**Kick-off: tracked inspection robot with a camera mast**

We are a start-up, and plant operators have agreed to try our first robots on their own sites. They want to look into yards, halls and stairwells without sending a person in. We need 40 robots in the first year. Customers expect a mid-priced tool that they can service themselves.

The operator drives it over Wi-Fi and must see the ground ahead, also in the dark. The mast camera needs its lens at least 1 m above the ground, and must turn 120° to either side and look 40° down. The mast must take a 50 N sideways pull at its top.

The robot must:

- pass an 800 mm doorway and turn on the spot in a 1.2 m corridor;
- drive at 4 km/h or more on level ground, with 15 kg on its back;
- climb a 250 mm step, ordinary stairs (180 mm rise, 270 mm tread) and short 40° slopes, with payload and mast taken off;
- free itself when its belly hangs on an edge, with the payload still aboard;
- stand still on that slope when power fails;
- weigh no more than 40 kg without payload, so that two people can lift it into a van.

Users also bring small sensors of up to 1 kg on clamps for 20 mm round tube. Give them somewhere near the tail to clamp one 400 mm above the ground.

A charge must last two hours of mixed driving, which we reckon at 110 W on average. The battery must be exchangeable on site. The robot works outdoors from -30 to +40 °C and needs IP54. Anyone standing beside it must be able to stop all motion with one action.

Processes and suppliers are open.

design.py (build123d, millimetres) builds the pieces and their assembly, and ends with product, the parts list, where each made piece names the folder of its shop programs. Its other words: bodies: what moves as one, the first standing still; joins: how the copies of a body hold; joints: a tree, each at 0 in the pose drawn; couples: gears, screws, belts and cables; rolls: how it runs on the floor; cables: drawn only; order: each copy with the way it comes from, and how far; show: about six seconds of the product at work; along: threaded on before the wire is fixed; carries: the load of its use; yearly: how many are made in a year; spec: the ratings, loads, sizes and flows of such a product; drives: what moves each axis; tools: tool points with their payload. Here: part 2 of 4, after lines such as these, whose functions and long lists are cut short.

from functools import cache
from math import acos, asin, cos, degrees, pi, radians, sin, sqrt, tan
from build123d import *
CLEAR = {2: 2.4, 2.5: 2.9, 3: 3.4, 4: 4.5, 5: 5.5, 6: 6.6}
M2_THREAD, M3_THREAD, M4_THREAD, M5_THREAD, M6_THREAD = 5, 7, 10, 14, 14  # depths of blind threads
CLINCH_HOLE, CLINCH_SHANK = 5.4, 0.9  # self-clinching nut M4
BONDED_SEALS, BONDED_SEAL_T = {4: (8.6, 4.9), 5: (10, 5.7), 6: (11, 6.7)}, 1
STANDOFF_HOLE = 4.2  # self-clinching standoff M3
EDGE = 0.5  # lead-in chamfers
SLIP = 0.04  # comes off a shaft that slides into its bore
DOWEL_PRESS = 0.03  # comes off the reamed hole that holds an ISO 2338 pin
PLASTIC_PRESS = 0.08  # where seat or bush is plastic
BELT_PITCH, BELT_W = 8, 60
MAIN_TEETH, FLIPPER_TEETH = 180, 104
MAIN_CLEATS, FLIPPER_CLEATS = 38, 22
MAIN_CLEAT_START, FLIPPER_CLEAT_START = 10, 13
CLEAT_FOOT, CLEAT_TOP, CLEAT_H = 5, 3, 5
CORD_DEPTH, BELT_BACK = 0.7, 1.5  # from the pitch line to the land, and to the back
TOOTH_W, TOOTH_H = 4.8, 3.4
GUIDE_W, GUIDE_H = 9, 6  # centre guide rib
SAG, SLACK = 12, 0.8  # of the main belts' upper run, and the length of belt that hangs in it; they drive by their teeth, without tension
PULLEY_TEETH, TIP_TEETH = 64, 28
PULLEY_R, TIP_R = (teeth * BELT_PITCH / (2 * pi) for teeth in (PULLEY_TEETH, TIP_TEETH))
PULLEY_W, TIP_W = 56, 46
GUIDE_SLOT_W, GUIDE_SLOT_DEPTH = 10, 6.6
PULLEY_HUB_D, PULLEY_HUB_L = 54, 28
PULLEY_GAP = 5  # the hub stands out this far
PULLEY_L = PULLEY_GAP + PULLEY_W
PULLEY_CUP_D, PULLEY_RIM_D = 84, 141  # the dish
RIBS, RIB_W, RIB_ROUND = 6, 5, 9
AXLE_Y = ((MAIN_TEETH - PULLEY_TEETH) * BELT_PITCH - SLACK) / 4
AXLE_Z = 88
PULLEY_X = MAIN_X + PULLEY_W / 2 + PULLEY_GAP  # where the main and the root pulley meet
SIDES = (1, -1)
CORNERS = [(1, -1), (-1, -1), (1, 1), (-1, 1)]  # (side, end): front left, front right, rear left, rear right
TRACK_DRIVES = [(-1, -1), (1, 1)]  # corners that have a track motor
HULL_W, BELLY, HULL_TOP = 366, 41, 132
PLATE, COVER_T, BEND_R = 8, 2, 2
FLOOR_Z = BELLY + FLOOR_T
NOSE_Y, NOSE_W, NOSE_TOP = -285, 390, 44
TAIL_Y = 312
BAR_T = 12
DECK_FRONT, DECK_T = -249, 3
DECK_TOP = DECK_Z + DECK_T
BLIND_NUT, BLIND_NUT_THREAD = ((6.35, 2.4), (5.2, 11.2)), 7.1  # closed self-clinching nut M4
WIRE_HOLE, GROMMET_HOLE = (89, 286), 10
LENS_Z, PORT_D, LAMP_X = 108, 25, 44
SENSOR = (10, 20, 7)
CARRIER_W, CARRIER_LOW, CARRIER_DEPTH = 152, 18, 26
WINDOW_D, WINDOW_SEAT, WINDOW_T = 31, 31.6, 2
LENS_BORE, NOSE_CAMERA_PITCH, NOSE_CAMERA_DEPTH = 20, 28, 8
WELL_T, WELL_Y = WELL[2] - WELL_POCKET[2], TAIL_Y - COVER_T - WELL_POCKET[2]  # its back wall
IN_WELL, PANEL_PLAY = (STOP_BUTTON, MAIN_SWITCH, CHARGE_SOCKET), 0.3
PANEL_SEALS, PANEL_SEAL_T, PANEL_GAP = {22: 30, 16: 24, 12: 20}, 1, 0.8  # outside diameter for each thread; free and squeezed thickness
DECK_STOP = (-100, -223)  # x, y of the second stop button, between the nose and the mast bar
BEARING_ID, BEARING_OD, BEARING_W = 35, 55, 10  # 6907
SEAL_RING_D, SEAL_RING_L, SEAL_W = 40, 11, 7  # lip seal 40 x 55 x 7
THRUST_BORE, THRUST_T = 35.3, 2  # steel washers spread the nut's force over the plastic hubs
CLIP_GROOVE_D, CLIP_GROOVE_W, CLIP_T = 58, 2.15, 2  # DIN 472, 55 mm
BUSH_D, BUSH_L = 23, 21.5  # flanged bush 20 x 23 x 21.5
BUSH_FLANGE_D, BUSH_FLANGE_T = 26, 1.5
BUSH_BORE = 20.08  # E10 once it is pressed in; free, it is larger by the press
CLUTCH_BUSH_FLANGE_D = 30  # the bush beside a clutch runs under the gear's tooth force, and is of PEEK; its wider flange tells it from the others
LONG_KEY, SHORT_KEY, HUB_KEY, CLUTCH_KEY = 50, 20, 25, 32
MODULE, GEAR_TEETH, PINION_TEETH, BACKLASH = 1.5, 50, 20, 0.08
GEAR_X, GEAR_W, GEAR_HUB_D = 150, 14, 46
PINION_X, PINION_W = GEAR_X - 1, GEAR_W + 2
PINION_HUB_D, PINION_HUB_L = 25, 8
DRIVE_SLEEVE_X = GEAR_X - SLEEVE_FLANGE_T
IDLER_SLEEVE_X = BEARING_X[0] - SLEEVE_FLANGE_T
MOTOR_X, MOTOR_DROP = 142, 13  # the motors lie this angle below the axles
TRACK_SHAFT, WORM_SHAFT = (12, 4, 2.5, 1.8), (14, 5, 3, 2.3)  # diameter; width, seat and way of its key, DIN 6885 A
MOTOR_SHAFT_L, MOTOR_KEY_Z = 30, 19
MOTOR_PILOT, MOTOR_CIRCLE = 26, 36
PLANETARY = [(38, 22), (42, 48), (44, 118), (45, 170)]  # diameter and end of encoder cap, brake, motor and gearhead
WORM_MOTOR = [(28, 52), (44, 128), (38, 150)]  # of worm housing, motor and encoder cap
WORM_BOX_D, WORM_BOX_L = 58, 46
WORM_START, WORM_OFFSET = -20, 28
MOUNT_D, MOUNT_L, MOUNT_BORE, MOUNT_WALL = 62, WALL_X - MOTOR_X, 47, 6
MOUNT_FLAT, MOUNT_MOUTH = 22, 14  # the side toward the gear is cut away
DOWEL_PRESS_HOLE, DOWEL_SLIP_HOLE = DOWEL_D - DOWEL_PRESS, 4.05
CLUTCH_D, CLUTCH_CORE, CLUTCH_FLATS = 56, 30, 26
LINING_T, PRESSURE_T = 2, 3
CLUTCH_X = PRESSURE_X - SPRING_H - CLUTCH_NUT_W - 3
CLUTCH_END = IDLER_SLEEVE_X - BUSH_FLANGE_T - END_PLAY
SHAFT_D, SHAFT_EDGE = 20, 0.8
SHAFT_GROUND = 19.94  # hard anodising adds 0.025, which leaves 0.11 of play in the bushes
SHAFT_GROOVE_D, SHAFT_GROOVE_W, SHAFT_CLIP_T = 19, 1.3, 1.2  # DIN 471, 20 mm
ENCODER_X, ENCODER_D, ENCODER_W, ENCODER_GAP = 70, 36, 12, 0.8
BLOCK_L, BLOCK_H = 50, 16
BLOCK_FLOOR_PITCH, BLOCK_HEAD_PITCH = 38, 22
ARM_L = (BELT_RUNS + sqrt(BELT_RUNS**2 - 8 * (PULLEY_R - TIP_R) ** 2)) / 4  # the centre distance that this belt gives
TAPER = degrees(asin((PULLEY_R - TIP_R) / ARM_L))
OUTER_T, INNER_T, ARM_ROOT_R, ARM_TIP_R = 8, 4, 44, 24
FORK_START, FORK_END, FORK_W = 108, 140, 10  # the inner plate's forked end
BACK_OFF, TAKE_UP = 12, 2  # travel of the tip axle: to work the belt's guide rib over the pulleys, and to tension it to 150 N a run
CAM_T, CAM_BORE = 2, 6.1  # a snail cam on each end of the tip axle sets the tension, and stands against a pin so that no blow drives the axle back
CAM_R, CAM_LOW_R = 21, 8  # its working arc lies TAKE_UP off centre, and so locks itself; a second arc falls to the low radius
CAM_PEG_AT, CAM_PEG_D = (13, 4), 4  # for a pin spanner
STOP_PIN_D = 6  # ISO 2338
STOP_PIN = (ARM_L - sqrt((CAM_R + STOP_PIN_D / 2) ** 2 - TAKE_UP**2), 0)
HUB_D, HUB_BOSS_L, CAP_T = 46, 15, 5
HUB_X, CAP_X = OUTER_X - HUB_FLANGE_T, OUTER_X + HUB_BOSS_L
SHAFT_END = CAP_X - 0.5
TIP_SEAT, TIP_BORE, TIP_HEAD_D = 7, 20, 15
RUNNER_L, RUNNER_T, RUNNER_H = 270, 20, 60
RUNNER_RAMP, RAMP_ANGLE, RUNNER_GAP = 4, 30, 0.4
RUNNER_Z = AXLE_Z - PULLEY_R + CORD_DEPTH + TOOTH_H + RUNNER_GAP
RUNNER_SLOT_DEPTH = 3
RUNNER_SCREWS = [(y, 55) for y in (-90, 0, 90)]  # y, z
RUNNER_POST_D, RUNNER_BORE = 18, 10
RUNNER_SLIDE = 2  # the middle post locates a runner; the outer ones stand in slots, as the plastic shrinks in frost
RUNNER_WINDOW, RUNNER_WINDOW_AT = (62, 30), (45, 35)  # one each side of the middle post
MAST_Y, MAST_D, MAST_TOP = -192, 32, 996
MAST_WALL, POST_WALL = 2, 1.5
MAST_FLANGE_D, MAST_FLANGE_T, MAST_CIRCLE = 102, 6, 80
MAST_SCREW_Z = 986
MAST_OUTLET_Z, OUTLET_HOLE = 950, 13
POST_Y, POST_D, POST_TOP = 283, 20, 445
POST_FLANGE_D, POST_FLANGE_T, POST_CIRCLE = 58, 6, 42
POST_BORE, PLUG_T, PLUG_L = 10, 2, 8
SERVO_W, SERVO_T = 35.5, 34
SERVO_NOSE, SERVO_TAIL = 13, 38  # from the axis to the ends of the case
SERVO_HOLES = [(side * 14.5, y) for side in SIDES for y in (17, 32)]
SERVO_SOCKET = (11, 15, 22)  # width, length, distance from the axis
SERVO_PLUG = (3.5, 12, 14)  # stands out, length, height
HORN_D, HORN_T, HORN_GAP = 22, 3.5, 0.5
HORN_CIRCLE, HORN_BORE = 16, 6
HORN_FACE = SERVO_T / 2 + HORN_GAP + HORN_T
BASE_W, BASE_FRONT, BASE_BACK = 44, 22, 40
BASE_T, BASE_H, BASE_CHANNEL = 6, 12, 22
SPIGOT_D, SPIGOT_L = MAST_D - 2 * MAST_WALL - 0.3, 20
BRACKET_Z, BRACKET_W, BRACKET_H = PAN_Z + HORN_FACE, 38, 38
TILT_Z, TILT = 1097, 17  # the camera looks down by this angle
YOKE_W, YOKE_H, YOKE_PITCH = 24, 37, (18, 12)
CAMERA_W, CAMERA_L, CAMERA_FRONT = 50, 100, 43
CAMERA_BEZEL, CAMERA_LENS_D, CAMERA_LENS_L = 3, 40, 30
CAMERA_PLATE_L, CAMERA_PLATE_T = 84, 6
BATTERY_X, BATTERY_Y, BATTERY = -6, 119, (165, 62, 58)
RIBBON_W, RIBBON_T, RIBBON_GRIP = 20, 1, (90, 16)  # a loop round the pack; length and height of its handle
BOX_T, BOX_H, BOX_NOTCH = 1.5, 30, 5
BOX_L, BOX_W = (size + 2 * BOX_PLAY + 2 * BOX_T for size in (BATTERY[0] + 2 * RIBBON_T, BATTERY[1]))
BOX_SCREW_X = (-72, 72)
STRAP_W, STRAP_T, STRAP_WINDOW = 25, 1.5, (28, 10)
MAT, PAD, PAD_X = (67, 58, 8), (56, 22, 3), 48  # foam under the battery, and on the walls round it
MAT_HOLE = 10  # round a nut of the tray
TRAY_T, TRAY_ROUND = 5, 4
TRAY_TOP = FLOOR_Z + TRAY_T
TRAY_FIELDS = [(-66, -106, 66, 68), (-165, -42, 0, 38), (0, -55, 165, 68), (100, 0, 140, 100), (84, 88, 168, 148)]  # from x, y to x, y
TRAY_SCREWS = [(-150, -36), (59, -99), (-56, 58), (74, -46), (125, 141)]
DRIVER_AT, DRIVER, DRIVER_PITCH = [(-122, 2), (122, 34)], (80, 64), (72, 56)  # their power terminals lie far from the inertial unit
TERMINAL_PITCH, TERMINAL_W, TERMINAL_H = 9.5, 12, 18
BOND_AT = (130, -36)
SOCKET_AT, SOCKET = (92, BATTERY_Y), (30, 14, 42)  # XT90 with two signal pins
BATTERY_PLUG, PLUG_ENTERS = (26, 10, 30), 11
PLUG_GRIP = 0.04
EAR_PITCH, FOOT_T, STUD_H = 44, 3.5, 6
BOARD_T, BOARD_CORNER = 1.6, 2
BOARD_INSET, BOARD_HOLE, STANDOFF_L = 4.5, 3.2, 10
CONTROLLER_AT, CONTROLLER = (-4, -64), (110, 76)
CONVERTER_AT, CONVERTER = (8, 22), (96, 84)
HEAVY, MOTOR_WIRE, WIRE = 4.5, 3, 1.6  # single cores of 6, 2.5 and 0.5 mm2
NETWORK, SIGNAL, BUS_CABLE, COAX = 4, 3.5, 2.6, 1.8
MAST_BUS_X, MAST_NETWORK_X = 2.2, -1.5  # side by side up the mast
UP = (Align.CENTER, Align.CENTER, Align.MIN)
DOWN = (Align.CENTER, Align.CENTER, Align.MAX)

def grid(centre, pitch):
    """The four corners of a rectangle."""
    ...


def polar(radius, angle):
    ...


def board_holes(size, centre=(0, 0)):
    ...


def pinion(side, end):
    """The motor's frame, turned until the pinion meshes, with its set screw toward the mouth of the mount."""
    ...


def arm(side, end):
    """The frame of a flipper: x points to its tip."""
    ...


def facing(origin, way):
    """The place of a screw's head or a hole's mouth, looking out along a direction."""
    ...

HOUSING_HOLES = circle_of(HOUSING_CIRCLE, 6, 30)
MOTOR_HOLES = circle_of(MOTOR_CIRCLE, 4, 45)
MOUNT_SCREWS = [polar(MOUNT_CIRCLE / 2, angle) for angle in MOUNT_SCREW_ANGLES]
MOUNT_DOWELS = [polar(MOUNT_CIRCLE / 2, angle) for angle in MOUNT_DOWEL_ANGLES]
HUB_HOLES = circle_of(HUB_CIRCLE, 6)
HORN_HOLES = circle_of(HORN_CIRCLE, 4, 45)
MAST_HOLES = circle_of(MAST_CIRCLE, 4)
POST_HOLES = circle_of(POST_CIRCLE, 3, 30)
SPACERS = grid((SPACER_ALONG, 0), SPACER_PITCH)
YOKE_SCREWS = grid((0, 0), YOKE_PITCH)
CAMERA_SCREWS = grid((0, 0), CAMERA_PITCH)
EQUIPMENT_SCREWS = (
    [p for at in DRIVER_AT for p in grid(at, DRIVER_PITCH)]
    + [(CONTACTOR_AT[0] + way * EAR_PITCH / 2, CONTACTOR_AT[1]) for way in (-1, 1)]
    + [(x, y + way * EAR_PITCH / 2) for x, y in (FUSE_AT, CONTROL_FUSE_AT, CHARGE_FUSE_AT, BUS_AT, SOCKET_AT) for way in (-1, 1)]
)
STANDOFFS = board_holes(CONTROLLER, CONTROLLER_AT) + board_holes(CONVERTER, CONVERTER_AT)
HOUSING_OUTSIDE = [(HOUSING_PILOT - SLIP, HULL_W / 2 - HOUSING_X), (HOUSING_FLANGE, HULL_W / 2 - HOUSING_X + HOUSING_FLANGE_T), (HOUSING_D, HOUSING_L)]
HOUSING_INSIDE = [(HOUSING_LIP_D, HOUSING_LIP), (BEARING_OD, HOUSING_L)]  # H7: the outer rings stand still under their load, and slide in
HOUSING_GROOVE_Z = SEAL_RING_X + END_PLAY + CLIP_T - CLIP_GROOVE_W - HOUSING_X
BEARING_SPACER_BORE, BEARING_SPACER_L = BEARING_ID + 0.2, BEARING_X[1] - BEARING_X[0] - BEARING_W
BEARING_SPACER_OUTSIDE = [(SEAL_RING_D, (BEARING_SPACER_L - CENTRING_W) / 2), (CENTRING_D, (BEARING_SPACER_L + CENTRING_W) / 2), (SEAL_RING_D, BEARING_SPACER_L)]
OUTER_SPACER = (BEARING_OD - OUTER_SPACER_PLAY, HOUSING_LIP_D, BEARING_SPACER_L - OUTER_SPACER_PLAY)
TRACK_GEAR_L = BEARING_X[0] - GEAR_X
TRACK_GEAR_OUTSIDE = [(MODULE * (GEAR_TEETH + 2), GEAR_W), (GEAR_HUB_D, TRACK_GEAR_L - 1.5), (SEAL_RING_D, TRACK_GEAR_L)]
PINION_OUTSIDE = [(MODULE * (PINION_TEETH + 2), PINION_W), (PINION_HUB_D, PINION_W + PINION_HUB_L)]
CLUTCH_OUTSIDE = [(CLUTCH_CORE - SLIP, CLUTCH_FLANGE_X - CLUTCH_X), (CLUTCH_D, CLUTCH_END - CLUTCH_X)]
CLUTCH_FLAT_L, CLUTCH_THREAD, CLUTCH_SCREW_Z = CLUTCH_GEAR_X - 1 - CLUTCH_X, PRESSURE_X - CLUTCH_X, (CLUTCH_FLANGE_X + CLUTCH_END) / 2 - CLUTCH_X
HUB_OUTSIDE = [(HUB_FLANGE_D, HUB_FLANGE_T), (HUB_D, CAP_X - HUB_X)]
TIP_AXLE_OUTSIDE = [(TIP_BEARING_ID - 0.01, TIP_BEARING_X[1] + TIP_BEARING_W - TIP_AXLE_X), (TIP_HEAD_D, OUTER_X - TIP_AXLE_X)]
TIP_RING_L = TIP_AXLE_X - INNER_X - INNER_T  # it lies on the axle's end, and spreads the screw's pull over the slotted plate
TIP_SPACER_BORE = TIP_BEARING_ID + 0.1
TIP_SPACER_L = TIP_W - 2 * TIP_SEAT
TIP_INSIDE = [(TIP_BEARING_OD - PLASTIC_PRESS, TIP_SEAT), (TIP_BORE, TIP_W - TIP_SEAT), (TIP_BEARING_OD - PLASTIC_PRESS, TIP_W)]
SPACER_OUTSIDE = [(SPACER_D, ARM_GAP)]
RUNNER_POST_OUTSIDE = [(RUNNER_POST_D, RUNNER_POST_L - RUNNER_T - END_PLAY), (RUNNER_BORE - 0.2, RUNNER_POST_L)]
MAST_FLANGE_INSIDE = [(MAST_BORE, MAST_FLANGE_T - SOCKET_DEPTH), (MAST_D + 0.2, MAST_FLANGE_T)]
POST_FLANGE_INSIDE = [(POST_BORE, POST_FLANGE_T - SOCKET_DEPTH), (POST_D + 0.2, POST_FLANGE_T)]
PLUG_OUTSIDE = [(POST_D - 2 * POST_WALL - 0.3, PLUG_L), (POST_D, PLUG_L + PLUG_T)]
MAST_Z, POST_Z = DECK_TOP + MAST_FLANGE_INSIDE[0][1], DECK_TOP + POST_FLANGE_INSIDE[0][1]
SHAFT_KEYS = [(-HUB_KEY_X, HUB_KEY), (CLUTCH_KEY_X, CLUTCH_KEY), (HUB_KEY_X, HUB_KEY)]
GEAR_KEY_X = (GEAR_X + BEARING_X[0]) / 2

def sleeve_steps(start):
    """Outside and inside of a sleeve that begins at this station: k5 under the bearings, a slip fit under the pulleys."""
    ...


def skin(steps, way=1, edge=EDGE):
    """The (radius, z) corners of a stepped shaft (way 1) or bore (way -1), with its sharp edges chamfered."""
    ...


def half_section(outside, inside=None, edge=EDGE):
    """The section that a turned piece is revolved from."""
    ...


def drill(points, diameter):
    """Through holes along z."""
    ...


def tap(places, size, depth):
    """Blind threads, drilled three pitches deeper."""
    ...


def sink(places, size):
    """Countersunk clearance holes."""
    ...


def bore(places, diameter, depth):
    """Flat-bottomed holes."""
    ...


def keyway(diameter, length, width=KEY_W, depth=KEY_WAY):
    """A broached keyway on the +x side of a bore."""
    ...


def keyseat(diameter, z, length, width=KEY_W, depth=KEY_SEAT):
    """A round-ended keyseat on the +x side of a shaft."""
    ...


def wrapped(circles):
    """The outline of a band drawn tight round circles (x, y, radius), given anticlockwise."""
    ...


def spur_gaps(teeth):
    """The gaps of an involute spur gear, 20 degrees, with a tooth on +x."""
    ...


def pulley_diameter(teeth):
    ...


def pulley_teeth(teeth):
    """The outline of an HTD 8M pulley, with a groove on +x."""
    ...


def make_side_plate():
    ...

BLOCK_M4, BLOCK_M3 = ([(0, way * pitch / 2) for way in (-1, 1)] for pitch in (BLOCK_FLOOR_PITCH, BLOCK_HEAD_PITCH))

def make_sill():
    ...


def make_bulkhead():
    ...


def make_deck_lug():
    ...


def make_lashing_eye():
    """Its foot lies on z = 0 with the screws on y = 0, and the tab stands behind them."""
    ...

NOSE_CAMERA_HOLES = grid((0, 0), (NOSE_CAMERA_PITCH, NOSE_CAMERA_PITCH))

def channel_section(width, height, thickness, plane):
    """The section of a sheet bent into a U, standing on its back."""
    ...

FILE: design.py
def make_battery_tray():
    with BuildPart() as tray:
        extrude(channel_section(BOX_W, BOX_H, BOX_T, Plane.YZ), amount=BOX_L / 2 - BOX_NOTCH, both=True)
        extrude(channel_section(BOX_L, BOX_H, BOX_T, Plane.XZ), amount=BOX_W / 2 - BOX_NOTCH, both=True)
        with Locations((0, BOX_W / 2), (0, -BOX_W / 2)):
            Box(STRAP_WINDOW[0], 2 * BOX_NOTCH + 2, STRAP_WINDOW[1], align=UP, mode=Mode.SUBTRACT)
        drill([(x, 0) for x in BOX_SCREW_X], CLINCH_HOLE)
    return tray.part


def make_battery_mat():
    with BuildPart() as mat:
        with BuildSketch():
            RectangleRounded(*MAT[:2], 3)
        extrude(amount=MAT[2])
        drill([(BOX_SCREW_X[1] - PAD_X, 0)], MAT_HOLE)
    return mat.part


def make_battery_pad():
    with BuildPart() as pad:
        with BuildSketch():
            RectangleRounded(*PAD[:2], 3)
        extrude(amount=PAD[2])
    return pad.part


def make_electronics_tray():
    with BuildPart() as tray:
        with BuildSketch() as outline:
            for x0, y0, x1, y1 in TRAY_FIELDS:
                with Locations((x0, y0)):
                    Rectangle(x1 - x0, y1 - y0, align=(Align.MIN, Align.MIN))
            fillet(outline.vertices(), TRAY_ROUND)
            for at, size in ((CONTROLLER_AT, CONTROLLER), (CONVERTER_AT, CONVERTER)):
                with Locations(at):
                    RectangleRounded(size[0] - 4 * BOARD_INSET - 6, size[1] - 2 * BOARD_INSET, 6, mode=Mode.SUBTRACT)
        extrude(amount=TRAY_T)
        drill(TRAY_SCREWS + [BOND_AT], 4)
        drill(EQUIPMENT_SCREWS, 3)
        drill(STANDOFFS, STANDOFF_HOLE)
    return tray.part


def bare_board(size):
    with BuildPart() as board:
        with BuildSketch():
            RectangleRounded(*size, BOARD_CORNER)
        extrude(amount=BOARD_T)
        drill(board_holes(size), BOARD_HOLE)
    return board.part


def make_controller_board():
    return bare_board(CONTROLLER)


def make_converter_board():
    return bare_board(CONVERTER)


# Corner cartridges and pulleys


def make_bearing_housing():
    with BuildPart() as housing:
        revolve(half_section(HOUSING_OUTSIDE, HOUSING_INSIDE))
        bore([(0, 0, HOUSING_GROOVE_Z + CLIP_GROOVE_W)], CLIP_GROOVE_D, CLIP_GROOVE_W)
        drill(HOUSING_HOLES, CLEAR[4])
    return housing.part


def make_drive_sleeve():
    with BuildPart() as sleeve:
        revolve(half_section(*sleeve_steps(DRIVE_SLEEVE_X)))
        keyseat(BEARING_ID, GEAR_KEY_X - DRIVE_SLEEVE_X, SHORT_KEY)
        keyseat(BEARING_ID, PULLEY_X - DRIVE_SLEEVE_X, LONG_KEY)
    return sleeve.part


def make_idler_sleeve():
    with BuildPart() as sleeve:
        revolve(half_section(*sleeve_steps(IDLER_SLEEVE_X)))
        keyseat(BEARING_ID, PULLEY_X - IDLER_SLEEVE_X, LONG_KEY)
    return sleeve.part


def turned_ring(outside, inside, length, edge=EDGE):
    with BuildPart() as ring:
        revolve(half_section([(outside, length)], [(inside, length)], edge))
    return ring.part


def make_bearing_spacer():
    with BuildPart() as spacer:
        revolve(half_section(BEARING_SPACER_OUTSIDE, [(BEARING_SPACER_BORE, BEARING_SPACER_L)]))
    return spacer.part


def make_outer_spacer():
    return turned_ring(*OUTER_SPACER)


def make_thrust_washer():
    with BuildPart() as washer:
        Cylinder(PULLEY_HUB_D / 2, THRUST_T, align=UP)
        drill([(0, 0)], THRUST_BORE)
    return washer.part


def make_seal_ring():
    return turned_ring(SEAL_RING_D, BEARING_ID, SEAL_RING_L)


PULLEY_OUTSIDE = [(PULLEY_HUB_D, PULLEY_GAP), (pulley_diameter(PULLEY_TEETH), PULLEY_L)]
PULLEY_CUP = [(BEARING_ID / 2 + EDGE, 0), (BEARING_ID / 2, EDGE), (BEARING_ID / 2, PULLEY_HUB_L - EDGE), (BEARING_ID / 2 + EDGE, PULLEY_HUB_L), (PULLEY_CUP_D / 2, PULLEY_HUB_L), (PULLEY_RIM_D / 2 - 2, PULLEY_L)]


def guide_slot(teeth, z):
    """The slot round a pulley in which the belt's guide rib runs."""
    tip = pulley_diameter(teeth) / 2
    with BuildSketch(Plane.XZ) as slot:
        with Locations((tip, z)):
            Rectangle(2 * GUIDE_SLOT_DEPTH, GUIDE_SLOT_W)
    revolve(slot.sketch, mode=Mode.SUBTRACT)


@cache
def pulley_windows():
    with BuildSketch() as windows:
        Circle(PULLEY_RIM_D / 2)
        Circle(PULLEY_HUB_D / 2 + 1, mode=Mode.SUBTRACT)
        with PolarLocations(0, RIBS):
            Rectangle(PULLEY_RIM_D, RIB_W, align=(Align.MIN, Align.CENTER), mode=Mode.SUBTRACT)
        fillet(windows.vertices(), RIB_ROUND)
    return windows.sketch


def make_track_pulley():
    with BuildPart() as pulley:
        with BuildSketch(Plane.XZ):
            Polygon(*skin(PULLEY_OUTSIDE, edge=0), *PULLEY_CUP[::-1], align=None)
        revolve()
        guide_slot(PULLEY_TEETH, PULLEY_GAP + PULLEY_W / 2)
        extrude(pulley_windows(), amount=PULLEY_L, mode=Mode.SUBTRACT)
        keyway(BEARING_ID, PULLEY_HUB_L)
        extrude(pulley_teeth(PULLEY_TEETH), amount=PULLEY_L, mode=Mode.INTERSECT)
    return pulley.part


def make_tip_pulley():
    with BuildPart() as pulley:
        extrude(pulley_teeth(TIP_TEETH), amount=TIP_W)
        guide_slot(TIP_TEETH, TIP_W / 2)
        with BuildSketch(Plane.XZ):
            Polygon((0, 0), *skin(TIP_INSIDE, -1), (0, TIP_W), align=None)
        revolve(mode=Mode.SUBTRACT)
    return pulley.part


# Final drives


def make_track_gear():
    with BuildPart() as gear:
        revolve(half_section(TRACK_GEAR_OUTSIDE, [(BEARING_ID, TRACK_GEAR_L)]))
        extrude(spur_gaps(GEAR_TEETH), amount=GEAR_W, mode=Mode.SUBTRACT)
        keyway(BEARING_ID, TRACK_GEAR_L)
    return gear.part


def make_clutch_gear():
    with BuildPart() as gear:
        revolve(half_section(TRACK_GEAR_OUTSIDE[:1], [(CLUTCH_CORE, GEAR_W)]))
        extrude(spur_gaps(GEAR_TEETH), amount=GEAR_W, mode=Mode.SUBTRACT)
    return gear.part


PINION_SCREW = facing((PINION_HUB_D / 2, 0, PINION_W + PINION_HUB_L / 2), (1, 0, 0))
CLUTCH_SCREW = facing((-CLUTCH_D / 2, 0, CLUTCH_SCREW_Z), (-1, 0, 0))


def keyed_pinion(diameter, key, _, way):
    with BuildPart() as gear:
        revolve(half_section(PINION_OUTSIDE, [(diameter, PINION_W + PINION_HUB_L)]))
        extrude(spur_gaps(PINION_TEETH), amount=PINION_W, mode=Mode.SUBTRACT)
        keyway(diameter, PINION_W + PINION_HUB_L, key, way)
        bore([PINION_SCREW], 3, PINION_HUB_D / 2)
    return gear.part


def make_pinion():
    return keyed_pinion(*TRACK_SHAFT)


def make_flipper_pinion():
    return keyed_pinion(*WORM_SHAFT)


def make_motor_mount():
    with BuildPart() as mount:
        with BuildSketch():
            Circle(MOUNT_D / 2)
            with Locations((-MOUNT_FLAT, 0)):
                Rectangle(MOUNT_D, MOUNT_D, align=(Align.MAX, Align.CENTER), mode=Mode.SUBTRACT)
        extrude(amount=MOUNT_L)
        bore([(0, 0, MOUNT_L)], MOUNT_BORE, MOUNT_L - MOUNT_WALL)
        with Locations((-MOUNT_MOUTH, 0, MOUNT_WALL)):
            Box(MOUNT_D, MOUNT_D, MOUNT_L, align=(Align.MAX, Align.CENTER, Align.MIN), mode=Mode.SUBTRACT)
        drill([(0, 0)], MOTOR_PILOT)
        sink([(x, y, MOUNT_WALL) for x, y in MOTOR_HOLES], 4)
        tap([(x, y, MOUNT_L) for x, y in MOUNT_SCREWS], 4, M4_THREAD)
        bore([(x, y, MOUNT_L) for x, y in MOUNT_DOWELS], DOWEL_SLIP_HOLE, M4_THREAD)
    return mount.part


def make_clutch_hub():
    with BuildPart() as hub:
        revolve(half_section(CLUTCH_OUTSIDE, [(SHAFT_D, CLUTCH_END - CLUTCH_X)]))
        with Locations(*[(0, way * (CLUTCH_FLATS / 2 + 2)) for way in (1, -1)]):
            Box(CLUTCH_CORE, 4, CLUTCH_FLAT_L, align=UP, mode=Mode.SUBTRACT)
        keyway(SHAFT_D, CLUTCH_END - CLUTCH_X)
        bore([CLUTCH_SCREW], 4, CLUTCH_D / 2)
    return hub.part


def make_pressure_plate():
    with BuildPart() as plate:
        with BuildSketch():
            Circle(CLUTCH_D / 2)
        extrude(amount=PRESSURE_T)
        with BuildSketch():
            Circle(CLUTCH_CORE / 2 + 0.15)
            Rectangle(CLUTCH_D, CLUTCH_FLATS + 0.3, mode=Mode.INTERSECT)
        extrude(amount=PRESSURE_T, mode=Mode.SUBTRACT)
    return plate.part


def make_encoder_block():
    with BuildPart() as block:
        Box(BAR_T, BLOCK_L, BLOCK_H, align=UP)
        tap([facing(p, (0, 0, -1)) for p in BLOCK_M4], 4, M4_THREAD)
        tap([(x, y, BLOCK_H) for x, y in BLOCK_M3], 3, M3_THREAD)
    return block.part


# Flippers

SHAFT_OUTSIDE = [(SHAFT_GROUND, 2 * SHAFT_END)]


def make_flipper_shaft():
    with BuildPart() as shaft:
        revolve(half_section(SHAFT_OUTSIDE, edge=SHAFT_EDGE))
        with BuildSketch(Plane.XZ):
            with Locations(*[(SHAFT_D / 2, SHAFT_END + way * (HUB_X - SHAFT_CLIP_T + SHAFT_GROOVE_W / 2)) for way in (1, -1)]):
                Rectangle(SHAFT_D - SHAFT_GROOVE_D, SHAFT_GROOVE_W)
        revolve(mode=Mode.SUBTRACT)
        for station, length in SHAFT_KEYS:
            keyseat(SHAFT_D, SHAFT_END + station, length)
        tap(both_ends(2 * SHAFT_END), 6, M6_THREAD)
    return shaft.part


def both_ends(length):
    return [facing((0, 0, 0), (0, 0, -1)), facing((0, 0, length), (0, 0, 1))]


def make_flipper_hub():
    with BuildPart() as hub:
        revolve(half_section(HUB_OUTSIDE, [(SHAFT_D, CAP_X - HUB_X)]))
        keyway(SHAFT_D, CAP_X - HUB_X)
        drill(HUB_HOLES, 5)
    return hub.part


def make_hub_cap():
    with BuildPart() as cap:
        revolve(half_section([(HUB_D, CAP_T)]))
        sink([(0, 0, CAP_T)], 6)
    return cap.part


def arm_holes(thickness):
    """The spacers' screws, the cam's pin, and the slot in which the tip axle tensions the belt."""
    drill(SPACERS, CLEAR[5])
    drill([STOP_PIN], STOP_PIN_D - DOWEL_PRESS)
    with BuildSketch() as slot:
        with Locations((ARM_L + (TAKE_UP - BACK_OFF) / 2, 0)):
            SlotCenterToCenter(TAKE_UP + BACK_OFF, CLEAR[6])
    extrude(slot.sketch, amount=thickness, mode=Mode.SUBTRACT)


def make_outer_plate():
    with BuildPart() as plate:
        extrude(wrapped([(0, 0, ARM_ROOT_R), (ARM_L, 0, ARM_TIP_R)]), amount=OUTER_T)
        drill([(0, 0)], HUB_D + 0.3)
        drill(HUB_HOLES, CLEAR[5])
        arm_holes(OUTER_T)
    return plate.part


def make_inner_plate():
    with BuildPart() as plate:
        with BuildSketch() as outline:
            with Locations((FORK_START, 0)):
                Rectangle(ARM_L - FORK_START, 2 * ARM_TIP_R, align=(Align.MIN, Align.CENTER))
                SlotOverall(2 * (FORK_END - FORK_START), FORK_W, mode=Mode.SUBTRACT)
            with Locations((ARM_L, 0)):
                Circle(ARM_TIP_R)
            fillet(outline.vertices().group_by(Axis.X)[0], INNER_T)
        extrude(amount=INNER_T)
        arm_holes(INNER_T)
    return plate.part


def make_tension_cam():
    """Set to the belt's own length, it meets its pin on +x."""
    high, middle = CAM_R + TAKE_UP, CAM_R - TAKE_UP
    with BuildPart() as cam:
        with BuildSketch():
            with BuildLine():
                TangentArc((0, -middle), (0, high), tangent=(1, 0))
                Line((0, high), (0, CAM_LOW_R))
                TangentArc((0, CAM_LOW_R), (0, -middle), tangent=(-1, 0))
            make_face()
        extrude(amount=CAM_T)
        drill([(0, 0)], CAM_BORE)
        drill([CAM_PEG_AT], CAM_PEG_D)
    return cam.part


def tapped_post(steps, size, depth):
    with BuildPart() as post:
        revolve(half_section(steps))
        tap(both_ends(steps[-1][1]), size, depth)
    return post.part


def make_flipper_spacer():
    return tapped_post(SPACER_OUTSIDE, 5, M5_THREAD)


def make_runner_post():
    return tapped_post(RUNNER_POST_OUTSIDE, 6, M6_THREAD)


def make_tip_axle():
    return tapped_post(TIP_AXLE_OUTSIDE, 6, M6_THREAD)


def make_tip_ring():
    return turned_ring(TIP_HEAD_D, CLEAR[6], TIP_RING_L, 0)


def make_tip_spacer():
    return turned_ring(TIP_HEAD_D, TIP_SPACER_BORE, TIP_SPACER_L, 0)


RUNNER_HOLES = [(y, z - RUNNER_Z) for y, z in RUNNER_SCREWS]
RUNNER_MIDDLE_HOLE, RUNNER_OUTER_HOLES = RUNNER_HOLES[1], RUNNER_HOLES[::2]


def runner_windows():
    with BuildSketch() as windows:
        with Locations(*[(way * RUNNER_WINDOW_AT[0], RUNNER_WINDOW_AT[1]) for way in (1, -1)]):
            SlotOverall(*RUNNER_WINDOW)
    return windows.sketch


def runner_slots():
    with BuildSketch() as slots:
        with Locations(*RUNNER_OUTER_HOLES):
            SlotOverall(RUNNER_BORE + RUNNER_SLIDE, RUNNER_BORE)
    return slots.sketch


def make_track_runner():
    sole = RUNNER_L / 2 - RUNNER_RAMP / tan(radians(RAMP_ANGLE))
    with BuildPart() as runner:
        with BuildSketch():
            Polygon((-sole, 0), (sole, 0), (RUNNER_L / 2, RUNNER_RAMP), (RUNNER_L / 2, RUNNER_H), (-RUNNER_L / 2, RUNNER_H), (-RUNNER_L / 2, RUNNER_RAMP), align=None)
        extrude(amount=RUNNER_T / 2, both=True)
        Box(RUNNER_L, RUNNER_SLOT_DEPTH, GUIDE_SLOT_W, align=(Align.CENTER, Align.MIN, Align.CENTER), mode=Mode.SUBTRACT)
        drill([RUNNER_MIDDLE_HOLE], RUNNER_BORE)
        extrude(runner_slots(), amount=RUNNER_T / 2, both=True, mode=Mode.SUBTRACT)
        extrude(runner_windows(), amount=RUNNER_T / 2, both=True, mode=Mode.SUBTRACT)
    return runner.part


# Mast, post and head


def tube_flange(diameter, inside, holes, size):
    with BuildPart() as flange:
        revolve(half_section([(diameter, inside[-1][1])], inside))
        drill(holes, CLEAR[size])
    return flange.part


def make_mast_flange():
    return tube_flange(MAST_FLANGE_D, MAST_FLANGE_INSIDE, MAST_HOLES, 6)


def make_post_flange():
    return tube_flange(POST_FLANGE_D, POST_FLANGE_INSIDE, POST_HOLES, 4)


MAST_SCREWS = [facing((0, way * MAST_D / 2, MAST_SCREW_Z - MAST_Z), (0, way, 0)) for way in (-1, 1)]
MAST_OUTLET = facing((0, MAST_D / 2, MAST_OUTLET_Z - MAST_Z), (0, 1, 0))


def make_mast():
    with BuildPart() as mast:
        revolve(half_section([(MAST_D, MAST_TOP - MAST_Z)], [(MAST_D - 2 * MAST_WALL, MAST_TOP - MAST_Z)], 0))
        bore(MAST_SCREWS, CLEAR[4], MAST_D / 4)
        bore([MAST_OUTLET], OUTLET_HOLE, MAST_D / 4)
    return mast.part


def make_post():
    return turned_ring(POST_D, POST_D - 2 * POST_WALL, POST_TOP - PLUG_T - POST_Z, 0)


def make_post_plug():
    with BuildPart() as plug:
        revolve(half_section(PLUG_OUTSIDE))
    return plug.part


SPIGOT_SCREWS = [facing((0, way * SPIGOT_D / 2, MAST_SCREW_Z - MAST_TOP), (0, way, 0)) for way in (-1, 1)]


def make_head_base():
    with BuildPart() as base:
        with BuildSketch():
            with Locations((0, -BASE_FRONT)):
                RectangleRounded(BASE_W, BASE_FRONT + BASE_BACK, 2, align=(Align.CENTER, Align.MIN))
        extrude(amount=BASE_H)
        with Locations((0, 0, BASE_T)):
            Box(BASE_CHANNEL, 3 * BASE_BACK, BASE_H, align=UP, mode=Mode.SUBTRACT)
        Cylinder(SPIGOT_D / 2, SPIGOT_L, align=DOWN)
        chamfer(base.edges().sort_by(Axis.Z)[0], EDGE)
        drill(SERVO_HOLES, CLEAR[2.5])
        tap(SPIGOT_SCREWS, 4, M4_THREAD)
    return base.part


BRACKET_HOLES = [(x, TILT_Z - BRACKET_Z - y) for x, y in SERVO_HOLES]


def make_pan_bracket():
    with BuildPart() as bracket:
        extrude(channel_section(SERVO_T + 2 * COVER_T, BRACKET_H, COVER_T, Plane.XZ), amount=BRACKET_W / 2, both=True)
        drill(HORN_HOLES, CLEAR[2])
        drill([(0, 0)], HORN_BORE)
        drill([facing((0, y, z), (1, 0, 0)) for y, z in BRACKET_HOLES], CLEAR[2.5])
    return bracket.part


def make_tilt_yoke():
    """Its back lies on z = 0; the tilt axis runs through the round ends of the legs."""
    with BuildPart() as yoke:
        extrude(channel_section(2 * (HORN_FACE + COVER_T), YOKE_H + YOKE_W / 2, COVER_T, Plane.XZ), amount=YOKE_W / 2, both=True)
        with BuildSketch(Plane.YZ):
            SlotCenterToCenter(2 * YOKE_H, YOKE_W, rotation=90)
        extrude(amount=HORN_FACE + COVER_T, both=True, mode=Mode.INTERSECT)
        drill(YOKE_SCREWS, CLEAR[3])
        drill([facing((0, y, YOKE_H + z), (1, 0, 0)) for y, z in HORN_HOLES], CLEAR[2])
        drill([facing((0, 0, YOKE_H), (1, 0, 0))], HORN_BORE)
    return yoke.part


def make_camera_plate():
    with BuildPart() as plate:
        with BuildSketch():
            with Locations((0, -CAMERA_FRONT)):
                RectangleRounded(CAMERA_W, CAMERA_PLATE_L, 2, align=(Align.CENTER, Align.MIN))
        extrude(amount=CAMERA_PLATE_T)
        drill(YOKE_SCREWS, 3)
        drill(CAMERA_SCREWS, CLEAR[3])
    return plate.part


# Bought: belts


def belt(band, teeth, cleats, first_cleat):
    """A cleated timing belt. band(offset) gives the outline that lies this far outside its pitch line, drawn anticlockwise from a tooth."""
    line = band(0)

    def place(distance):
        along = distance % line.length / line.length
        return Plane(line @ along, line % along, (0, 0, 1)).location

    with BuildPart() as part:
        with BuildSketch():
            add(Face(band(BELT_BACK)))
            add(Face(band(-CORD_DEPTH)), mode=Mode.SUBTRACT)
            with Locations(*[place((k - teeth // 2) * BELT_PITCH) * Pos(0, CORD_DEPTH + TOOTH_H - TOOTH_W / 2) for k in range(teeth)]):
                Circle(TOOTH_W / 2)
            with Locations(*[place(first_cleat + k * line.length / cleats) for k in range(cleats)]):
                Polygon((-CLEAT_FOOT / 2, -1), (-CLEAT_TOP / 2, -BELT_BACK - CLEAT_H), (CLEAT_TOP / 2, -BELT_BACK - CLEAT_H), (CLEAT_FOOT / 2, -1), align=None)
        extrude(amount=BELT_W / 2, both=True)
        with BuildSketch():
            add(Face(band(0)))
            add(Face(band(-CORD_DEPTH - GUIDE_H)), mode=Mode.SUBTRACT)
        extrude(amount=GUIDE_W / 2, both=True)
    return part.part


def make_main_belt():
    reach = (AXLE_Y**2 + SAG**2) / (2 * SAG)  # from an axle to the centre of the sagging run
    leave = 90 + degrees(asin(AXLE_Y / reach))

    def band(offset):
        r = PULLEY_R + offset
        x, y = polar(r, leave)
        with BuildLine() as line:
            Line((0, -r), (AXLE_Y, -r))
            ThreePointArc((AXLE_Y, -r), (AXLE_Y + r, 0), (AXLE_Y + x, y))
            ThreePointArc((AXLE_Y + x, y), (0, r - SAG), (-AXLE_Y - x, y))
            ThreePointArc((-AXLE_Y - x, y), (-AXLE_Y - r, 0), (-AXLE_Y, -r))
            Line((-AXLE_Y, -r), (0, -r))
        return Wire(line.edges())

    return belt(band, MAIN_TEETH, MAIN_CLEATS, MAIN_CLEAT_START)


def make_flipper_belt():
    def band(offset):
        root, tip = PULLEY_R + offset, TIP_R + offset
        (x0, y0), (x1, y1) = polar(root, 90 - TAPER), polar(tip, 90 - TAPER)
        with BuildLine() as line:
            RadiusArc((-root, 0), (x0, -y0), -root)
            Line((x0, -y0), (ARM_L + x1, -y1))
            ThreePointArc((ARM_L + x1, -y1), (ARM_L + tip, 0), (ARM_L + x1, y1))
            Line((ARM_L + x1, y1), (x0, y0))
            RadiusArc((x0, y0), (-root, 0), -root)
        return Wire(line.edges())

    return belt(band, FLIPPER_TEETH, FLIPPER_CLEATS, -FLIPPER_CLEAT_START)


# Bought: fasteners and machine elements


def socket(z, size, depth):
    with BuildSketch(Plane.XY.offset(z)) as hexagon:
        RegularPolygon(size / 2, 6, major_radius=False)
    extrude(hexagon.sketch, amount=-depth, mode=Mode.SUBTRACT)


@cache
def make_cap_screw(size, length):  # ISO 4762
    head, key = {2: (3.8, 1.5), 2.5: (4.5, 2), 3: (5.5, 2.5), 4: (7, 3), 6: (10, 5)}[size]
    with BuildPart() as screw:
        Cylinder(size / 2, length, align=DOWN)
        Cylinder(head / 2, size, align=UP)
        socket(size, key, 0.55 * size)
    return screw.part


@cache
def make_button_screw(size, length):  # ISO 7380
    head, key, high = {3: (5.7, 2), 4: (7.6, 2.5), 5: (9.5, 3), 6: (10.5, 4)}[size] + (0.55 * size,)
    with BuildPart() as screw:
        with BuildSketch(Plane.XZ):
            with BuildLine():
                Polyline((0.7 * key, high), (0, high), (0, -length), (size / 2, -length), (size / 2, 0), (head / 2, 0), (head / 2, 0.15 * high))
                RadiusArc((head / 2, 0.15 * high), (0.7 * key, high), -0.6 * head)
            make_face()
        revolve()
        socket(high, key, 0.65 * high)
    return screw.part


def make_flanged_screw():  # ISO 7380-2 M6 x 20
    with BuildPart() as screw:
        add(make_button_screw(6, 20))
        Cylinder(13.6 / 2, 1.1, align=UP)
    return screw.part

@cache
def make_sunk_screw(size, length):  # ISO 10642
    head, key = 2.24 * size, {4: 2.5, 6: 4}[size]
    with BuildPart() as screw:
        with BuildSketch(Plane.XZ):
            Polygon((0, 0), (0, -length), (size / 2, -length), (size / 2, (size - head) / 2), (head / 2, 0), align=None)
        revolve()
        socket(0, key, 0.44 * size)
    return screw.part


@cache
def make_set_screw(size, length):  # ISO 4026
    with BuildPart() as screw:
        revolve(half_section([(size, length)], edge=0.12 * size).moved(Pos(0, 0, -length)))
        socket(0, size / 2, 0.45 * size)
    return screw.part


@cache
def make_ring(outside, inside, length, edge=0):
    """Washers, linings, spacers and other plain rings, standing on z = 0."""
    return turned_ring(outside, inside, length, edge)


@cache
def make_stepped(outside, inside=None):
    """Bushes, nuts and other round parts, from their steps."""
    with BuildPart() as part:
        revolve(half_section(outside, inside, 0))
    return part.part


def make_bush(flange):
    return make_stepped(((flange, BUSH_FLANGE_T), (BUSH_D + PLASTIC_PRESS, BUSH_L)), ((BUSH_BORE + PLASTIC_PRESS, BUSH_L),))


def make_clinch_nut():
    with BuildPart() as nut:
        Cylinder(7.9 / 2, 2, align=UP)
        Cylinder(CLINCH_HOLE / 2, CLINCH_SHANK, align=DOWN)
        drill([(0, 0)], 4)
    return nut.part


def make_blind_nut():
    with BuildPart() as nut:
        add(make_stepped(BLIND_NUT))
        Cylinder(CLINCH_HOLE / 2, CLINCH_SHANK, align=DOWN)
        bore([facing((0, 0, -CLINCH_SHANK), (0, 0, -1))], 4, BLIND_NUT_THREAD)
    return nut.part


def make_bonded_seal(size):
    return make_ring(*BONDED_SEALS[size], BONDED_SEAL_T)


@cache
def make_dowel(diameter, length):  # ISO 2338
    with BuildPart() as dowel:
        revolve(half_section([(diameter, length)], edge=diameter / 10))
    return dowel.part


@cache
def make_key(width, length):  # DIN 6885 A; it lies along z, on the +x side of x = 0
    with BuildPart() as key:
        with BuildSketch(Plane((0, 0, 0), (0, 0, 1), (1, 0, 0))):
            SlotOverall(length, width)
        extrude(amount=width)
    return key.part


@cache
def make_bearing_ring(inside, outside, width, outer):
    race = inside + 0.32 * (outside - inside)
    return turned_ring(outside, race + 0.2, width, 0.3) if outer else turned_ring(race, inside, width, 0.3)


@cache
def make_lip_seal(inside, outside, width):
    with BuildPart() as seal:
        with BuildSketch(Plane.XZ):
            a, b = inside / 2, outside / 2
            Polygon((b, 0), (b, width), (a + 0.6, width), (a, width / 2), (a + 0.6, width / 4), (a + 1.4, width / 4), (a + 1.4, width - 1.2), (b - 1.2, width - 1.2), (b - 1.2, 0), align=None)
        revolve()
    return seal.part


@cache
def make_circlip(outside, inside, thickness):
    with BuildPart() as clip:
        revolve(half_section([(outside, thickness)], [(inside, thickness)], 0), revolution_arc=335)
    return clip.part


@cache
def make_locknut(thread, outside, width):
    with BuildPart() as nut:
        revolve(half_section([(outside, width)], [(thread, width)]))
        with PolarLocations(outside / 2, 4, start_angle=45):
            Box(4, 5, width, align=UP, mode=Mode.SUBTRACT)
    return nut.part


@cache
def make_hex_nut(thread, flats, height):
    with BuildPart() as nut:
        with BuildSketch():
            RegularPolygon(flats / 2, 6, major_radius=False)
            Circle(thread / 2, mode=Mode.SUBTRACT)
        extrude(amount=height)
    return nut.part


@cache
def make_disc_spring(outside, inside, thickness, height):
    with BuildPart() as spring:
        with BuildSketch(Plane.XZ):
            a, b, land = inside / 2, outside / 2, 0.75
            Polygon((a, 0), (a + land, 0), (b, height - thickness), (b, height), (b - land, height), (a, thickness), align=None)
        revolve()
    return spring.part


@cache
def make_set_collar(outside, width, screw):
    with BuildPart() as collar:
        revolve(half_section([(outside, width)], [(SHAFT_D, width)]))
        bore([facing((outside / 2, 0, width / 2), (1, 0, 0))], screw, outside / 2)
    return collar.part


def make_encoder_head():
    with BuildPart() as head:
        Box(BAR_T, BLOCK_HEAD_PITCH + 8, FOOT_T, align=UP)
        Box(BAR_T, 14, AXLE_Z - ENCODER_D / 2 - ENCODER_GAP - FLOOR_Z - BLOCK_H, align=UP)
        drill(BLOCK_M3, CLEAR[3])
    return head.part


# Bought: gearmotors, with the mounting face at z = 0 and the shaft toward +z


def gearbox_face(shaft):
    Cylinder(MOTOR_PILOT / 2 - SLIP / 2, 2, align=UP)
    bore([(0, 0, 2)], shaft + 0.1, 24)
    bore(MOTOR_HOLES, 4, 8)


def make_track_gearmotor():
    with BuildPart() as case:
        revolve(half_section(PLANETARY).moved(Pos(0, 0, -PLANETARY[-1][1])))
        gearbox_face(TRACK_SHAFT[0])
    return case.part


def make_flipper_gearmotor():
    with BuildPart() as case:
        Cylinder(WORM_BOX_D / 2, WORM_BOX_L, align=DOWN)
        with Locations(facing((WORM_START, WORM_OFFSET, -WORM_BOX_L / 2), (1, 0, 0))):
            add(make_stepped(tuple(WORM_MOTOR)))
        gearbox_face(WORM_SHAFT[0])
    return case.part


@cache
def make_motor_shaft(diameter, key, seat, _):
    with BuildPart() as shaft:
        revolve(half_section([(diameter - 0.01, MOTOR_SHAFT_L + 21.8)]).moved(Pos(0, 0, -21.8)))
        keyseat(diameter, MOTOR_KEY_Z, SHORT_KEY, key, seat)
    return shaft.part


# Bought: the head


def servo_case():
    with BuildPart() as case:
        with BuildSketch() as outline:
            with Locations((0, -SERVO_NOSE)):
                Rectangle(SERVO_W, SERVO_NOSE + SERVO_TAIL, align=(Align.CENTER, Align.MIN))
            chamfer(outline.vertices().group_by(Axis.Y)[0], 4)
            chamfer(outline.vertices().group_by(Axis.Y)[-1], 1.5)
        extrude(amount=SERVO_T / 2, both=True)
        with Locations(*[(side * SERVO_W / 2, 0, way * (SERVO_T / 2 - 6)) for side in SIDES for way in (1, -1)]):
            Box(1.2, 3 * SERVO_TAIL, 0.8, mode=Mode.SUBTRACT)  # seams of the case
        drill([(0, 0)], 8.1)
        bore([facing((x, y, way * SERVO_T / 2), (0, 0, way)) for x, y in SERVO_HOLES for way in (1, -1)], 2.5, 5)
    return case.part


def make_pan_servo():
    """With a bus plug in each side."""
    with BuildPart() as case:
        add(servo_case())
        with BuildSketch(Plane.XZ):
            with Locations(*[(side * SERVO_W / 2, 0) for side in SIDES]):
                RectangleRounded(2 * SERVO_PLUG[0], SERVO_PLUG[2], 2)
        extrude(amount=-SERVO_PLUG[1])
    return case.part


def make_tilt_servo():
    with BuildPart() as case:
        add(servo_case())
        with Locations((SERVO_W / 2, SERVO_SOCKET[2], 0)):
            Box(8, SERVO_SOCKET[1], SERVO_SOCKET[0], mode=Mode.SUBTRACT)
    return case.part


def make_servo_socket():
    with BuildPart() as plug:
        with Locations((SERVO_W / 2 - 4, SERVO_SOCKET[2], 0)):
            Box(5, SERVO_SOCKET[1], SERVO_SOCKET[0], align=(Align.MIN, Align.CENTER, Align.CENTER))
    return plug.part


@cache
def make_servo_output(sides):
    """The shaft with its horn; on two sides, with the idler horn as well."""
    with BuildPart() as output:
        Cylinder(4, 2 * HORN_FACE - HORN_T if len(sides) == 2 else SERVO_T - 1)
        for way in sides:
            with Locations(facing((0, 0, way * HORN_FACE), (0, 0, way))):
                Cylinder(HORN_D / 2, HORN_T, align=DOWN)
                Cylinder(4, HORN_FACE, align=DOWN)
        drill(HORN_HOLES, 2)
    return output.part


def make_head_camera():
    """It stands on z = 0 and looks toward -y."""
    with BuildPart() as body:
        with BuildSketch(Plane.XZ.offset(CAMERA_FRONT - CAMERA_BEZEL)):
            RectangleRounded(CAMERA_W, CAMERA_W, 2.5, align=(Align.CENTER, Align.MIN))
        extrude(amount=CAMERA_BEZEL - CAMERA_L)
        bore([facing((0, CAMERA_BEZEL - CAMERA_FRONT, CAMERA_W / 2), (0, -1, 0))], CAMERA_LENS_D, CAMERA_LENS_L)
        bore([facing(p, (0, 0, -1)) for p in CAMERA_SCREWS], 3, 4.5)
    return body.part


def make_camera_front():
    with BuildPart() as front:
        with BuildSketch():
            RectangleRounded(CAMERA_W, CAMERA_W, 2.5)
            Circle(CAMERA_LENS_D / 2, mode=Mode.SUBTRACT)
        extrude(amount=-CAMERA_BEZEL)
        bore(grid((0, 0), (CAMERA_W - 9, CAMERA_W - 9)), 3.6, 1)
    return front.part


def make_camera_lens():
    with BuildPart() as lens:
        with BuildSketch(Plane.XZ):
            with BuildLine():
                r = CAMERA_LENS_D / 2
                Polyline((0, -4), (0, -CAMERA_LENS_L - CAMERA_BEZEL), (r, -CAMERA_LENS_L - CAMERA_BEZEL), (r, -2), (r - 3, -2), (r - 6, -6), (r - 9, -6))
                TangentArc((0, -4), (r - 9, -6), tangent=(1, 0))
            make_face()
        revolve()
    return lens.part


# Bought: electrical units


def make_nose_camera():
    """Its board lies on z = 0, and the lens looks toward +z."""
    with BuildPart() as camera:
        Box(NOSE_CAMERA_PITCH + 5, NOSE_CAMERA_PITCH + 5, 2, align=DOWN)
        Box(20, 20, NOSE_CAMERA_DEPTH, align=DOWN)
        Cylinder(8.5, CARRIER_DEPTH - WINDOW_T - 1, align=UP)
        drill(NOSE_CAMERA_HOLES, CLEAR[2])
    return camera.part


@cache
def make_hung_unit(width, length, height, pitch):
    """A boxed module that hangs from z = 0 on two M3 screws."""
    with BuildPart() as unit:
        with BuildSketch():
            RectangleRounded(width, length, 3)
        extrude(amount=-height)
        bore([(0, way * pitch / 2) for way in (1, -1)], 3, 6)
    return unit.part


def make_motor_driver():
    with BuildPart() as driver:
        Box(*DRIVER, FOOT_T, align=UP)
        Box(DRIVER[0] - 18, DRIVER[1] - 24, 16, align=UP)
        with GridLocations(4, 0, 15, 1):
            Box(1.5, DRIVER[1] - 24, 22, align=UP)
        with GridLocations(0, DRIVER[1] - TERMINAL_W, 1, 2):
            Box(6 * TERMINAL_PITCH, TERMINAL_W, TERMINAL_H, align=UP)  # terminal blocks
        drill(grid((0, 0), DRIVER_PITCH), CLEAR[3])
    return driver.part


@cache
def make_eared_unit(length, width, height, stud_pitch):
    """A block with two mounting ears and two terminal studs on top."""
    with BuildPart() as unit:
        Box(EAR_PITCH + 8, min(width, 14), FOOT_T, align=UP)
        Box(length, width, height, align=UP)
        with GridLocations(stud_pitch, 0, 2, 1):
            Cylinder(3, height + STUD_H, align=UP)
        drill([(way * EAR_PITCH / 2, 0) for way in (1, -1)], CLEAR[3])
    return unit.part


def make_battery():
    with BuildPart() as pack:
        Box(*BATTERY, align=UP)
        fillet(pack.edges().filter_by(Axis.X), 3)
    return pack.part


def make_battery_socket():
    """It stands in a bracket with two ears, and opens upward."""
    with BuildPart() as holder:
        Box(EAR_PITCH + 8, SOCKET[1], FOOT_T, align=UP)
        Box(*SOCKET, align=UP)
        with Locations((0, 0, SOCKET[2])):
            Box(*[side - PLUG_GRIP for side in BATTERY_PLUG[:2]], PLUG_ENTERS, align=DOWN, mode=Mode.SUBTRACT)
        drill([(way * EAR_PITCH / 2, 0) for way in (1, -1)], CLEAR[3])
    return holder.part


def make_battery_plug():
    with BuildPart() as plug:
        Box(*BATTERY_PLUG, align=UP)
        chamfer(plug.edges().group_by(Axis.Z)[0], EDGE)
    return plug.part


def make_battery_ribbon():
    """It runs lengthwise round the battery, whose underside is z = 0, and stands off its top as a handle."""
    (length, _, top), (grip, rise) = BATTERY, RIBBON_GRIP
    half = [(length / 2, 0), (length / 2, top), (grip / 2, top), (grip / 2 - rise, top + rise)]
    with BuildPart() as ribbon:
        with BuildSketch(Plane.XZ):
            inside = Polygon(*half, *[(-x, z) for x, z in half[::-1]], align=None)
            offset(amount=RIBBON_T)
            add(inside, mode=Mode.SUBTRACT)
        extrude(amount=RIBBON_W / 2, both=True)
    return ribbon.part


def make_battery_strap():
    """It is drawn tight round the battery and the tray's walls; the battery's underside is z = 0."""
    half = [(RIBBON_W / 2, 0.5 - RIBBON_T, 0.5), (BOX_W / 2 - 0.35, 0.5, 0.5), (BOX_W / 2 - 0.3, BOX_H - BOX_T - MAT[2] - 0.3, 0.45), (BATTERY[1] / 2 - 3, BATTERY[2] - 3, 3)]
    corners = half + [(-y, z, r) for y, z, r in half[::-1]]
    with BuildPart() as strap:
        with BuildSketch(Plane.YZ):
            add(wrapped([(y, z, r + STRAP_T) for y, z, r in corners]))
            add(wrapped(corners), mode=Mode.SUBTRACT)
        extrude(amount=STRAP_W / 2, both=True)
    return strap.part


def make_temperature_sensor():
    with BuildPart() as sensor:
        with BuildSketch():
            RectangleRounded(*SENSOR[:2], 2)
        extrude(amount=-SENSOR[2])
        drill([(0, 0)], 3)
    return sensor.part


def make_panel_fitting(thread, behind, front):
    """A sealed switch or socket: its shoulder lies on z = 0, and its thread passes through the panel. front: the steps that stand outside."""
    with BuildPart() as fitting:
        revolve(half_section(front, edge=0.8))
        Cylinder(thread / 2, 10, align=DOWN)
        Cylinder(thread / 2 - 1, behind, align=DOWN)
    return fitting.part


def make_deck_grommet():
    """It grips the payload lead's four wires, which lie in a row."""
    with BuildPart() as grommet:
        add(make_stepped(((GROMMET_HOLE + 2, 1.5), (GROMMET_HOLE, 1.5 + DECK_T), (GROMMET_HOLE + 4, 3 + DECK_T))))
        with BuildSketch():
            SlotOverall(4 * WIRE, WIRE)
        extrude(amount=3 + DECK_T, mode=Mode.SUBTRACT)
    return grommet.part


def make_mast_grommet():
    """It has taken the mast's curve, and grips both cables."""
    with BuildPart() as grommet:
        Cylinder(MAST_D / 2 + 1.5, MAST_D)
        Cylinder(MAST_D / 2 - MAST_WALL - 1.5, MAST_D, mode=Mode.SUBTRACT)
        with Locations(facing((0, 0, 0), (0, 1, 0))):
            Cylinder(OUTLET_HOLE / 2 + 2, MAST_D, align=UP, mode=Mode.INTERSECT)
        with Locations((0, 0, MAST_Z - MAST_OUTLET_Z)):
            add(make_mast(), mode=Mode.SUBTRACT)
        drill([facing((MAST_BUS_X, 0, 0), (0, 1, 0))], BUS_CABLE)
        drill([facing((MAST_NETWORK_X, 0, 0), (0, 1, 0))], NETWORK)
    return grommet.part


# Where things sit

TURNED, ALONG_Y = Rot(180, 0, 0), Rot(0, 0, 90)
FROM_BELOW = (0, 0, -1)
NOSE = Pos(0, NOSE_Y, 0)
CARRIER = Plane((0, NOSE_Y + COVER_T, LENS_Z), (1, 0, 0), (0, -1, 0)).location
TILT_SERVO = Plane((0, MAST_Y, TILT_Z), (0, -1, 0), (1, 0, 0)).location
HEAD = Pos(0, MAST_Y, TILT_Z) * Rot(TILT, 0, 0)
CAMERA = HEAD * Pos(0, 0, YOKE_H + CAMERA_PLATE_T)
CAMERA_FACE = CAMERA * Plane((0, -CAMERA_FRONT, CAMERA_W / 2), (1, 0, 0), (0, -1, 0)).location
BAY = Pos(BATTERY_X, BATTERY_Y, 0)
ON_MAST_PLUG = Pos(0, MAST_Y, DECK_TOP)
ON_DECK_STOP = Pos(*DECK_STOP, DECK_TOP)
PLUG_Z = TRAY_TOP + SOCKET[2] - PLUG_ENTERS
PAD_PLACES = [(side * (BOX_L / 2 - BOX_T), 0, (-side, 0, 0)) for side in SIDES] + [(side * PAD_X, end * (BOX_W / 2 - BOX_T), (0, -end, 0)) for side, end in CORNERS]


def station(x):
    return Pos(0, 0, x)


def on_tail(fitting, depth=0):
    return facing((fitting[0], (WELL_Y if fitting in IN_WELL else TAIL_Y) - depth, fitting[1]), (0, 1, 0))


def on_cover(end, x, z):
    return facing((end * -x, NOSE_Y if end < 0 else TAIL_Y, z), (0, end, 0))


def on_side(side, y, z):
    return facing((side * HULL_W / 2, y, z), (side, 0, 0))


def tip(side, end):
    return arm(side, end) * Pos(ARM_L, 0, 0)


def clutch(side, end):
    return arm(side, end) * station(CLUTCH_X)


def pinion_key(side, end, diameter, key, seat, _):
    return pinion(side, end) * Pos(diameter / 2 - seat, 0, MOTOR_X + MOTOR_KEY_Z) * make_key(key, SHORT_KEY)


def pinion_screw(side, end, length):
    """The place of the set screw that bears on the pinion's key."""
    diameter, key, seat, _ = TRACK_SHAFT if (side, end) in TRACK_DRIVES else WORM_SHAFT
    return pinion(side, end) * station(PINION_X) * PINION_SCREW * station((diameter - PINION_HUB_D) / 2 - seat + key + length)


def sleeve_start(side, end):
    return DRIVE_SLEEVE_X if (side, end) in TRACK_DRIVES else IDLER_SLEEVE_X


def tail_fitting(fitting, *front):
    return on_tail(fitting, -PANEL_GAP) * make_panel_fitting(fitting[2], fitting[3] + PANEL_GAP, list(front))


def tail_seal(fitting):
    return on_tail(fitting) * make_ring(PANEL_SEALS[fitting[2]], fitting[2], PANEL_SEAL_T)


if __name__ == "__main__":
    side_plate = make_side_plate()
    sill = make_sill()
    bulkhead = make_bulkhead()
    lug = make_deck_lug()
    lashing_eye = make_lashing_eye()
    mat = make_battery_mat()
    pad = make_battery_pad()
    driver = make_motor_driver()
    housing = make_bearing_housing()
    drive_sleeve = make_drive_sleeve()
    idler_sleeve = make_idler_sleeve()
    bearing_spacer = make_bearing_spacer()
    outer_spacer = make_outer_spacer()
    thrust_washer = make_thrust_washer()
    seal_ring = make_seal_ring()
    pulley = make_track_pulley()
    main_belt = make_main_belt()
    runner = make_track_runner()
    runner_post = make_runner_post()
    track_gear = make_track_gear()
    clutch_gear = make_clutch_gear()
    track_pinion = make_pinion()
    flipper_pinion = make_flipper_pinion()
    mount = make_motor_mount()
    track_motor = make_track_gearmotor()
    flipper_motor = make_flipper_gearmotor()
    shaft = make_flipper_shaft()
    clutch_hub = make_clutch_hub()
    pressure_plate = make_pressure_plate()
    block = make_encoder_block()
    encoder_head = make_encoder_head()
    hub = make_flipper_hub()
    cap = make_hub_cap()
    outer_plate = make_outer_plate()
    inner_plate = make_inner_plate()
    tension_cam = make_tension_cam()
    spacer = make_flipper_spacer()
    tip_axle = make_tip_axle()
    tip_ring = make_tip_ring()
    tip_spacer = make_tip_spacer()
    tip_pulley = make_tip_pulley()
    flipper_belt = make_flipper_belt()
    bush = make_bush(BUSH_FLANGE_D)
    clutch_bush = make_bush(CLUTCH_BUSH_FLANGE_D)
